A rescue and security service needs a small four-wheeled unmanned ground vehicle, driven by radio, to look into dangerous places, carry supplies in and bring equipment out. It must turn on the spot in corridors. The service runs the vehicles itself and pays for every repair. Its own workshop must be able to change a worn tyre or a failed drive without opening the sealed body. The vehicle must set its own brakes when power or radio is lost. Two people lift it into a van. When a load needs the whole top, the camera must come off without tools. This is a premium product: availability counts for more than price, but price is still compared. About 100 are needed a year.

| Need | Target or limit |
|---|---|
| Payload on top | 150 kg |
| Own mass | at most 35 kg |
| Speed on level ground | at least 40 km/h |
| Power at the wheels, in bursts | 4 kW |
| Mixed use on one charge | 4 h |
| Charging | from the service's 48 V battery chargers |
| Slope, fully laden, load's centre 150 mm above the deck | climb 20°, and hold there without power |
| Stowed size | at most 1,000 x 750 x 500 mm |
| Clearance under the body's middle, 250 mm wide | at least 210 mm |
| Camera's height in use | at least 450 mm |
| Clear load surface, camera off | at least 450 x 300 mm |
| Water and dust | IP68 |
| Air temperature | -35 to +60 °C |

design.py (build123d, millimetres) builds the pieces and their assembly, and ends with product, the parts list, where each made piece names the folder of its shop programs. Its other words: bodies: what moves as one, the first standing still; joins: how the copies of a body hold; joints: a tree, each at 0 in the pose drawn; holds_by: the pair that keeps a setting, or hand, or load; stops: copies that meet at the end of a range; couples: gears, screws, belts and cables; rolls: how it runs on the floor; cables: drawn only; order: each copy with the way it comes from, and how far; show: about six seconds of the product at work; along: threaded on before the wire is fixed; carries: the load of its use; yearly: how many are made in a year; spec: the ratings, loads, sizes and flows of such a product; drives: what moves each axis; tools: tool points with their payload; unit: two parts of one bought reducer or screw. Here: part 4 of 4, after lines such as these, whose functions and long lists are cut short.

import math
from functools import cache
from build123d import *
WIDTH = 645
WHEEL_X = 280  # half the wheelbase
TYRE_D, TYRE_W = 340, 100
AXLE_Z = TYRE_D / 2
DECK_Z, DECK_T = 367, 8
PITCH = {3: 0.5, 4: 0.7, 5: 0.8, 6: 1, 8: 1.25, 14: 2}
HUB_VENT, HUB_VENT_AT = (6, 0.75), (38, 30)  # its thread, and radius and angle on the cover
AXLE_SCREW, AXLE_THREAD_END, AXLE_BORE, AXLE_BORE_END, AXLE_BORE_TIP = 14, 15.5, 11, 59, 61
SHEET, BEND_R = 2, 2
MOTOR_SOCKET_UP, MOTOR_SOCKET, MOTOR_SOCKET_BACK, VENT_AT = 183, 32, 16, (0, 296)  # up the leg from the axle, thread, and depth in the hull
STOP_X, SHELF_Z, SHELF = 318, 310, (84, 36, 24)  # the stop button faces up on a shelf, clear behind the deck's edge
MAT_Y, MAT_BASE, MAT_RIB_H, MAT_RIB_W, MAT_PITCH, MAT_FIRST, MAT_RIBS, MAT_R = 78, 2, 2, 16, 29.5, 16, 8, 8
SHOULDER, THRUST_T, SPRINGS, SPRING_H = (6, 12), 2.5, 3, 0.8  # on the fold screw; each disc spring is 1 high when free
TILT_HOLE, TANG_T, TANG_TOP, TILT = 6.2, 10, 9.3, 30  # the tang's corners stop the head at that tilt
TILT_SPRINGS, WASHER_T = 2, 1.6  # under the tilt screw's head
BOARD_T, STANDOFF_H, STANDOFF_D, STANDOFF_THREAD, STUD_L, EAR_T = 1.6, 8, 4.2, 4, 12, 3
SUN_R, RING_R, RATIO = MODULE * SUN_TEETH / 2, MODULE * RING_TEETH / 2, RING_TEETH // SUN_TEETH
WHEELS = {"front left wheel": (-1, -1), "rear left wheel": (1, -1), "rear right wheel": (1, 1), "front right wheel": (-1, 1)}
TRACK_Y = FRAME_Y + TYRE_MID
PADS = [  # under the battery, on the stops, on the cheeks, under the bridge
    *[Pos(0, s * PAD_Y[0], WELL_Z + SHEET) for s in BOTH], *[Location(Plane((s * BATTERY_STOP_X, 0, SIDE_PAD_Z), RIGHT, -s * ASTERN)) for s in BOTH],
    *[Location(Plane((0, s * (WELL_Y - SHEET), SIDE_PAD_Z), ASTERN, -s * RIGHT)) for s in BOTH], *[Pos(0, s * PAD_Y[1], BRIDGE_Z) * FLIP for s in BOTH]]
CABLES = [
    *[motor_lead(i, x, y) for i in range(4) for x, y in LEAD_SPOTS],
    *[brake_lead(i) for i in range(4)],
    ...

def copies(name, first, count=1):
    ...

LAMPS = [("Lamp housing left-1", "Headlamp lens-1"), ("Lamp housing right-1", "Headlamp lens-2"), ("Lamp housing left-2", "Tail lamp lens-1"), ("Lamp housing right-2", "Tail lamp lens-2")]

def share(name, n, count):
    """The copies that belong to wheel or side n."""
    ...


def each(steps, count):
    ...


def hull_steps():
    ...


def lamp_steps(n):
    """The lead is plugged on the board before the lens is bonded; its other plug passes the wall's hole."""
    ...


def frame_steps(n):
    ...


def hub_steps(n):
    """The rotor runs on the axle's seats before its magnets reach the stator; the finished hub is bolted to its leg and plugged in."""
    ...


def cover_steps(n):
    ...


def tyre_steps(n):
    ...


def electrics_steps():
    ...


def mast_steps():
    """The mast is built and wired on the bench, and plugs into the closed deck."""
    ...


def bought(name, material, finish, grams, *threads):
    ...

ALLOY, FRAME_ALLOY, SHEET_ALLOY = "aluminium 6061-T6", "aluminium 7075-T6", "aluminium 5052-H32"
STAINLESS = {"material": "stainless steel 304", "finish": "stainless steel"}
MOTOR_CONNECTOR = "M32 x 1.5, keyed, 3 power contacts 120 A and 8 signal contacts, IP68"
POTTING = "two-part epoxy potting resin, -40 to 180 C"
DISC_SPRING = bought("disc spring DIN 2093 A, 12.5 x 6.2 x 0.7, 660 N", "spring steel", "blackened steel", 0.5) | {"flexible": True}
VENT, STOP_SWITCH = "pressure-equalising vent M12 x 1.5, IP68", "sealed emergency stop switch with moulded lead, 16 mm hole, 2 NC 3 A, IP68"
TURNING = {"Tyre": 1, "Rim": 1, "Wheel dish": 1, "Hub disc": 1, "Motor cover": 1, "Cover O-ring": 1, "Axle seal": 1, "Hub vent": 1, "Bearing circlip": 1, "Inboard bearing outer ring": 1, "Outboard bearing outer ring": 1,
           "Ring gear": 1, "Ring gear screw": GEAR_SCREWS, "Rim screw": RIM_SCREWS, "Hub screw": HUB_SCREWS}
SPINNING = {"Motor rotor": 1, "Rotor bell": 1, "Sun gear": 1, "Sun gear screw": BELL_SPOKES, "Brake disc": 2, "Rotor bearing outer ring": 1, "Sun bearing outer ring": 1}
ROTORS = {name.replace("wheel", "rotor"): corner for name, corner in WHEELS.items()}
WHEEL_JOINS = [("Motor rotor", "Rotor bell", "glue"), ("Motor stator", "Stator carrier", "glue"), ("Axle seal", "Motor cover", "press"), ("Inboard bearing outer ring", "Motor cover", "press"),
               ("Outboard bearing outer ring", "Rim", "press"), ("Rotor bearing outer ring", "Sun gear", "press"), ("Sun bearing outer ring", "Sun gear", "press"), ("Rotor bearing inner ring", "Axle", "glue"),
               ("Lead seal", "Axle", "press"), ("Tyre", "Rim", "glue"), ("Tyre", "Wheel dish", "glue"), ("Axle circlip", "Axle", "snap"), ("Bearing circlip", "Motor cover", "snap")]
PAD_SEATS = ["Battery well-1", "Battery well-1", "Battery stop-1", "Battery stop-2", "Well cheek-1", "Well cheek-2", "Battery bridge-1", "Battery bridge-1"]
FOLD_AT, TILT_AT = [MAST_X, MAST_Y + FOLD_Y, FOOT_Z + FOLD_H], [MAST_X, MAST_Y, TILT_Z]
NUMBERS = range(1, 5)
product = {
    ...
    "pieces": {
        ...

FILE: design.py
        **{f"{name} bearing {which} ring": {"bought": f"BEARING {number}"} for name, number in (("Outboard", 6001), ("Rotor", 6803), ("Sun", 6802)) for which in ("inner", "outer")},
        "Axle seal": bought("rotary shaft seal 30 x 40 x 7, type DC with two sprung lips, low-temperature fkm, -40 to 200 C", "rubber FKM", "black rubber", 8),
        "Hub vent": bought("pressure-equalising vent M6 x 0.75, IP68", "stainless steel 304", "stainless steel", 3, (True, *HUB_VENT, 0, -7)),
        "Bearing circlip": bought("retaining ring DIN 472 for a bore of 42", "spring steel", "blackened steel", 5.4),
        "Axle circlip": bought("retaining ring DIN 471 for a shaft of 25", "spring steel", "blackened steel", 1.9),
        "Key": bought("parallel key DIN6885 A 6 x 6 x 14, steel C45", "steel C45", "bright steel", 3.6),
        "Cover O-ring": {"bought": "ORING 156x2"},
        "Camera O-ring": {"bought": "ORING 25x3"},
        "Cap O-ring": {"bought": "ORING 19x1.5"},
        "Lead seal": bought("ribbed silicone sealing insert for a bore of 12 and four leads of 3.5 to 3.9, IP68, -50 to 180 C", "silicone", "red rubber", 0.9),
        "Camera potting": bought(POTTING, "resin", "black plastic", 0.1),
        # every machine screw carries a nylon locking patch, which the standard names leave out
        "Axle screw": bought("low-head cap screw DIN 7984 M14 x 20, with locking patch", "alloy steel", "zinc steel", 39, (True, AXLE_SCREW, PITCH[AXLE_SCREW], 0, -20)),
        "Frame screw": {"bought": "ISO4762 M8x25", **STAINLESS},
        "Cover screw": {"bought": "ISO7380 M4x8", **STAINLESS},
        "Leg cover screw": {"bought": "ISO7380 M4x8", **STAINLESS},
        "Deck screw": {"bought": "ISO10642 M5x16", **STAINLESS},
        "Torque plate screw": {"bought": "ISO10642 M4x12", **STAINLESS},
        "Rim screw": {"bought": "ISO10642 M3x8", **STAINLESS},
        "Hub screw": {"bought": "ISO7380 M4x12", **STAINLESS},
        "Brake screw": {"bought": "ISO7380 M3x14"},
        "Ring gear screw": {"bought": "ISO7380 M3x14"},
        "Sun gear screw": {"bought": "ISO10642 M3x5"},
        "Lamp screw": {"bought": "ISO7380 M4x10", **STAINLESS},
        "Lamp grommet": bought("EPDM grommet for a hole of 10, cable 3, panel 2", "rubber EPDM", "black rubber", 0.6),
        "Lamp insert": {"bought": "INSERT M4x6"},
        "Lamp board screw": {"bought": "TAPPING 2.2x6.5"},
        "Board screw": {"bought": "ISO7380 M3x5"},
        "Standoff": bought("blind self-clinching standoff M3 x 8, knurled head", "zinc steel", "zinc steel", 0.5, (False, 3, PITCH[3], STANDOFF_H, STANDOFF_H - STANDOFF_THREAD)),
        "Stud": {"bought": "STUD M4x12"},
        "Lock nut": {"bought": "ISO10511 M4"},
        "Weld stud": bought("aluminium weld stud ISO 13918 PT M4 x 12", SHEET_ALLOY, "aluminium", 0.45, (True, 4, PITCH[4], 1, STUD_L)),
        "Weld bush": bought("aluminium weld bush ISO 13918 IT 5 x 6, tapped M3", SHEET_ALLOY, "aluminium", 0.3, (False, 3, PITCH[3], STANDOFF_H - SHEET, STANDOFF_H - SHEET - STANDOFF_THREAD)),
        "Flange nut": bought("flanged lock nut M4, nylon insert", "zinc steel", "zinc steel", 1.3, (False, 4, PITCH[4], 0, 5)),
        "Motor socket": bought(f"panel socket {MOTOR_CONNECTOR}", "aluminium", "nickel", 60, (True, MOTOR_SOCKET, 1.5, 0, 14)),
        "Motor plug": bought(f"angled plug {MOTOR_CONNECTOR}", "PA6", "black plastic", 60, (False, MOTOR_SOCKET, 1.5, 7, 14)),
        "Motor socket nut": bought("brass locknut M32 x 1.5", "brass", "nickel", 9.5, (False, MOTOR_SOCKET, 1.5, 0, 3.5)),
        "Stop gland": bought("brass cable gland M12 x 1.5, cable 3 to 6.5 mm, IP68", "brass", "nickel", 14, (True, 12, 1.5, 0, -6)),
        "Gland nut": bought("brass locknut M12 x 1.5", "brass", "nickel", 1.5, (False, 12, 1.5, 0, 2.8)),
        "Mast socket": bought("push-on panel socket M12 x 1.5, two coaxial contacts, IP68", "brass", "nickel", 14, (True, 12, 1.5, 0, DECK_T - 0.1)),
        "Mast plug": bought("angled push-on plug, two coaxial contacts, IP68", "brass", "nickel", 5),
        "Vent": bought(VENT, "PA6", "black plastic", 3, (True, 12, 1.5, 0, -8)),
        "Vent nut": bought("brass locknut M12 x 1.5", "brass", "nickel", 1.5, (False, 12, 1.5, 0, 2.8)),
        "Emergency stop button": bought(STOP_SWITCH, "PA6", "yellow plastic", 12, (True, 16, 1, -0.5, -9.5)),
        "Emergency stop head": bought(STOP_SWITCH, "PA6", "red plastic", 6),
        "Emergency stop nut": bought("panel nut M16 x 1", "PA6", "grey plastic", 1.5, (False, 16, 1, 0, 4)),
        "Power button": bought("latching panel push button 19 mm, IP68", "stainless steel 304", "stainless steel", 22, (True, 19, 1, 0, -16)),
        "Power button nut": bought("panel nut M19 x 1", "brass", "nickel", 3, (False, 19, 1, 0, 3)),
        "Payload socket": bought("M12 panel socket, A-coded, 5 poles, with sealing cap, IP68", "brass", "nickel", 25, (True, 16, 1.5, 0, -15)),
        "Charge socket": bought("M12 panel socket, L-coded, 63 V 16 A, with sealing cap, IP68", "brass", "nickel", 25, (True, 16, 1.5, 0, -15)),
        "Socket nut": bought("brass locknut M16 x 1.5", "brass", "nickel", 2, (False, 16, 1.5, 0, 2.8)),
        "Antenna": bought("angled dipole antenna 2.4 GHz, SMA", "TPU", "black plastic", 12, (False, 6.3, 0.7, 3, 9)),
        "Mast antenna": bought("printed antenna 2.4 GHz, 14 x 12", "FR4", "green plastic", 0.3),
        "Coaxial socket": bought("SMA bulkhead socket, IP68", "brass", "brass", 4, (True, 6.3, 0.7, 0, -9), (True, 6.3, 0.7, 2, 9)),
        "Coaxial socket nut": bought("SMA bulkhead nut 1/4-36", "brass", "brass", 0.5, (False, 6.3, 0.7, 0, 2)),
        "Thermal pad": bought("self-adhesive thermal pad 80 x 32 x 7.5, 5 W/mK, 35 Shore 00", "silicone", "grey rubber", 52),
        "Battery": bought("lithium-ion battery pack 48 V 15 Ah 720 Wh, 120 A, with protection board, thermistor, heater film and fused auxiliary outlet", "PVC", "blue plastic", 3400),
        "Fuse": bought("fuse holder with bolt-down fuse 58 V 125 A", "PA6", "black plastic", 45),
        "Contactor": bought("sealed DC contactor 150 A, coil 12 V, with precharge resistor", "PA6", "black plastic", 190),
        "Brake chopper": bought("brake chopper 57 V with its resistor 1.5 ohm in an aluminium case, 2 kW for 8 s, with thermal cut-out", "aluminium", "aluminium", 150),
        "Distribution block": bought("two-pole distribution block 150 A, 2 x 6 studs, with five fuses 58 V 40 A", "PA6", "black plastic", 155),
        "Converter": bought("DC-DC converter 48 V to 12 V, 100 W", "aluminium", "aluminium", 110),
        "Radio": bought("data and video radio module 2.4 GHz, 12 V 6 W, 2 km, with two antenna sockets", "aluminium", "blackened steel", 85),
        "Camera": bought("camera module 19 x 19, 1920 x 1080, 12 V 1.5 W", "ABS", "black plastic", 9),
        "Camera window": bought("glass window 21 x 2, smoked", "glass", "#3c3d40 glass", 1.7),
        "Mast screw": {"bought": "ISO10642 M4x14", **STAINLESS},
        "Mast dowel": {"bought": "ISO2338 4x12", **STAINLESS},
        "Mast catch magnet": bought("flat pot magnet 20 x 6, NdFeB, 140 N", "mild steel S235", "nickel", 14),
        "Mast catch plate": bought("counterplate for magnets 20 x 3, with hole", "stainless steel 430", "stainless steel", 7),
        "Foot cable bush": bought("PVC sleeve 4.9 x 4.2 x 10", "PVC", "black plastic", 0.1),
        "Knuckle cable bush": bought("PVC sleeve 4.9 x 4.2 x 6.5", "PVC", "black plastic", 0.1),
        "Post cable bush": bought("PVC sleeve 4.4 x 3.5 x 6.5", "PVC", "black plastic", 0.1),
        "Lever washer": {"bought": "ISO7089 M6"},
        "Clamp lever": bought("clamping lever M6 x 16", "zinc", "black paint", 20, (True, 6, PITCH[6], 0, -16)),
        "Fold washer": {"bought": "NYLON M6"},
        "Disc spring": DISC_SPRING,
        "Tilt disc spring": DISC_SPRING,
        "Tilt spring washer": {"bought": "ISO7089 M6"},
        "Fold screw": bought("shoulder screw ISO 7379 6 x 12 x M5, 12.9, black zinc-nickel, with locking patch", "alloy steel", "blackened steel", 6.3, (True, 5, PITCH[5], -SHOULDER[1] - 2.4, -SHOULDER[1] - 9.5)),
        "Set screw": {"bought": "ISO4026 M4x5"},
        "Tilt washer": {"bought": "NYLON M6"},
        "Tilt insert": {"bought": "INSERT M6x6"},
        "Tilt screw": bought("slotted pan head screw ISO 1580 M6 x 25, with locking patch", "stainless steel 304", "stainless steel", 7, (True, 6, PITCH[6], 0, -25)),
        "Camera screw": {"bought": "TAPPING 2.2x6.5"},
    },
    "bodies": {
        "hull": ["Hull pan-1"],
        **{name: [copy for piece, count in pieces.items() for copy in share(piece, n, count)] for names, pieces in ((WHEELS, TURNING), (ROTORS, SPINNING)) for n, name in zip(NUMBERS, names)},
        "mast": ["Mast knuckle-1", "Knuckle cable bush-1", "Mast catch plate-1", "Mast post-1", "Post cable bush-1", "Set screw-1"],
        "camera": ["Camera head-1", "Camera back-1", "Camera-1", "Mast antenna-1", "Camera window-1", "Camera potting-1", "Camera O-ring-1", *copies("Camera screw", 1, 3), "Tilt insert-1", "Tilt screw-1",
                   *copies("Tilt washer", 1, 2), "Tilt spring washer-1", *copies("Tilt disc spring", 1, TILT_SPRINGS)],
        "stop head": ["Emergency stop head-1"],
    },

    "joins": [  # the seams are TIG, and watertight; studs and bushes are welded on the floor by capacitor discharge
        *[[part, "Hull pan-1", "weld"] for part in ("Hull side-1", "Hull side-2", "Hull rim-1", "Battery well-1", "Well cheek-1", "Well cheek-2", "Stop shelf-1", *copies("Weld bush", 1, 16), *copies("Weld stud", 1, 8))],
        *[[f"Hull side-{n}", part, "weld"] for n in (1, 2) for part in ("Hull rim-1", *copies("Cross tube", 1, 4))],
        *[[f"Well cheek-{n}", part, "weld"] for n in (1, 2) for part in ("Battery well-1", *copies("Battery stop", 1, 2))],
        *[[part, "Battery well-1", "press"] for part in copies("Stud", 1, 4)],
        *[[part, "Battery bridge-1", "press"] for part in (*copies("Standoff", 1, 4), *copies("Stud", 5, 4))],
        *[[f"{a}-{n}", f"{b}-{n}", how] for n in NUMBERS for a, b, how in WHEEL_JOINS],
        *[[f"Cap O-ring-{n}", f"Side frame-{(n + 1) // 2}", "press"] for n in NUMBERS],  # squeezed by a fifth, and pulled out by hand with the cap
        *[[part, housing, "glue"] for n, (housing, lens_name) in enumerate(LAMPS, 1) for part in (lens_name, f"Lamp gasket-{n}")],
        *[[insert_name, housing, "press"] for n, (housing, _) in enumerate(LAMPS) for insert_name in copies("Lamp insert", 2 * n + 1, 2)],
        *[[part, "Hull pan-1", "snap"] for part in copies("Lamp grommet", 1, 4)],
        ["Foot cable bush-1", "Mast foot-1", "glue"], ["Knuckle cable bush-1", "Mast knuckle-1", "glue"], ["Post cable bush-1", "Mast post-1", "glue"],
        *[[pad, "Hull pan-1", "glue"] for pad in copies("Thermal pad", 1, 4)],
        *[[pad, seat, "glue"] for pad, seat in zip(copies("Battery pad", 1, len(PADS)), PAD_SEATS)],
        *[[part, "Mast plate-1", "press"] for part in copies("Mast dowel", 1, 2)],
        ["Mast plug-1", "Mast plate-1", "glue"], ["Mast catch magnet-1", "Mast foot-1", "glue"], ["Mast catch plate-1", "Mast knuckle-1", "glue"], ["Mast antenna-1", "Camera head-1", "glue"],
        ["Deck gasket-1", "Hull rim-1", "glue"], ["Deck mat-1", "Deck-1", "glue"], ["Camera window-1", "Camera head-1", "glue"], ["Camera potting-1", "Camera head-1", "glue"], ["Tilt insert-1", "Camera head-1", "press"],
    ],
    "joints": [
        *[{"name": name, "type": "hinge", "on": "hull", "moves": name, "at": [sx * WHEEL_X, sy * TRACK_Y, AXLE_Z], "axis": [0, -1, 0]} for name, (sx, sy) in (WHEELS | ROTORS).items()],
        # both mast joints are set by hand and held by sprung friction, and upright the magnet adds 3 N m
        {"name": "mast fold", "type": "hinge", "on": "hull", "moves": "mast", "at": FOLD_AT, "axis": [1, 0, 0], "range": [0, 90], "holds_by": ["Thrust bush-1", "Mast knuckle-1"]},
        {"name": "camera tilt", "type": "hinge", "on": "mast", "moves": "camera", "at": TILT_AT, "axis": [0, 1, 0], "range": [-TILT, TILT], "holds_by": ["Tilt washer-1", "Mast post-1"]},
        {"name": "emergency stop", "type": "slide", "on": "hull", "moves": "stop head", "at": [STOP_X, 0, SHELF_Z], "axis": [0, 0, -1], "range": [0, 4], "holds_by": ["Emergency stop button-1", "Emergency stop head-1"]},
    ],
    "stops": [{"joint": "mast fold", "at": at, "between": ["Mast knuckle-1", "Mast foot-1"]} for at in (0, 90)]
    + [{"joint": "camera tilt", "at": at, "between": ["Camera head-1", "Mast post-1"]} for at in (-TILT, TILT)],
    "couples": [{"follows": rotor, "drive": wheel, "ratio": -RATIO, "between": [f"Sun gear-{n}", f"Ring gear-{n}"], "unit": True} for n, wheel, rotor in zip(NUMBERS, WHEELS, ROTORS)],
    # 45 N m up to 200 rpm, and from there 1 kW up to 700 rpm; each brake holds 60 N m at its wheel, and the four hold the laden vehicle on any slope that it climbs
    "drives": [{"joint": name, "by": [f"Motor stator-{n}", f"Motor rotor-{n}"], "rated": 45, "peak": 65, "speed": 4200, "brake": True} for n, name in zip(NUMBERS, WHEELS)],
    "rolls": {"along": [-1, 0, 0], "wheels": [[name, f"Tyre-{n}"] for n, name in zip(NUMBERS, WHEELS)]},
    "tools": [{"on": "Deck mat-1", "at": [MAT_FIRST, 0, DECK_Z + MAT_BASE + MAT_RIB_H], "payload_kg": 150}],
    "carries": [{"on": ["Deck mat-1"], "newtons": 1500}],
    # Rails
    #   48 V, 112 A (4 kW at 85 % on a pack at 42 V): battery > fuse 125 A > contactor > distribution block, in 16 mm2; from there a 40 A fuse and a two-core 4 mm2 cable to each drive board, which limits its draw to 28 A, and to the chopper
    #   48 V, 3 A: the battery's fused auxiliary outlet > converter; the power button wakes the battery, the charge socket feeds it
    #   12 V, 5 A: converter > control board > lamps, contactor coil, radio and payload socket; each drive board makes its own 12 V
    # Loads and inputs
    #   each hub motor, with its Hall sensors and thermistor: the nearest drive board (phases 82 A, 120 A peak), by the leads through its axle, the 120 A plug in the hull's side and 160 A terminals
    #   each brake, 48 V, 0.5 A to release and then pulsed down to 3 W: the same board and plug, through two switches in series, its controller's and the RELEASE line's; without current its springs close it
    #   brake chopper, 38 A: on the drives' side of the contactor, behind its own fuse; it takes what a full, cold or cut-off battery can't, and while it is hot the controller slows the vehicle and sets the brakes
    #   drive boards: CAN and RELEASE from the control board, in a front and a rear chain, each ended on its last board
    #   stop button: one contact in series with the contactor's coil, the other feeds RELEASE; either alone closes all four brakes, and the radio stays on
    #   the operator's stop key, or 0.3 s without radio, opens the contactor too
    #   control board: it keeps turns to 0.15 g, reckoned from the speeds of the two sides, and on a full pack holds the motors to 4,200 rpm
    #   lamps: a 12 V socket each, switched as a front and a rear pair; battery data: a cable to the control board, which lowers the power as the cells warm
    #   camera and mast antenna: one coaxial core each from the radio, through the plug in the deck; tail antenna, for the folded mast: a coaxial cable from the radio
    # a cable of several cores is drawn to one of its terminals; a motor has three ETFE leads of 6 mm2 and one of eight cores for sensors and brake, in glass-silk sleeves at the axle's slots
    "cables": CABLES,
    "order": [*hull_steps(), *each(lamp_steps, 4), *each(frame_steps, 2), *each(hub_steps, 4), *electrics_steps(), *mast_steps(), *each(cover_steps, 2), *each(tyre_steps, 4)],
    "show": [
        {"light": True, "move": {"camera tilt": -25}, "seconds": 0.8},
        {"move": {"roll": 900, "camera tilt": 20}, "seconds": 2},
        {"move": {"roll": 0, "camera tilt": 0}, "seconds": 1.8},
        {"move": {"mast fold": 90}, "seconds": 0.8},
        {"move": {"mast fold": 0}, "seconds": 0.8},
    ],
    "spec": {"size": [2 * WHEEL_X + TYRE_D, WIDTH, None], "grams": 35000, "volts": 48, "watts": 4000, "ip": 68, "run_hours": 4, "use": "vehicle, outdoor", "celsius": [-35, 60], "ambient": 60, "rpm": 700},
}
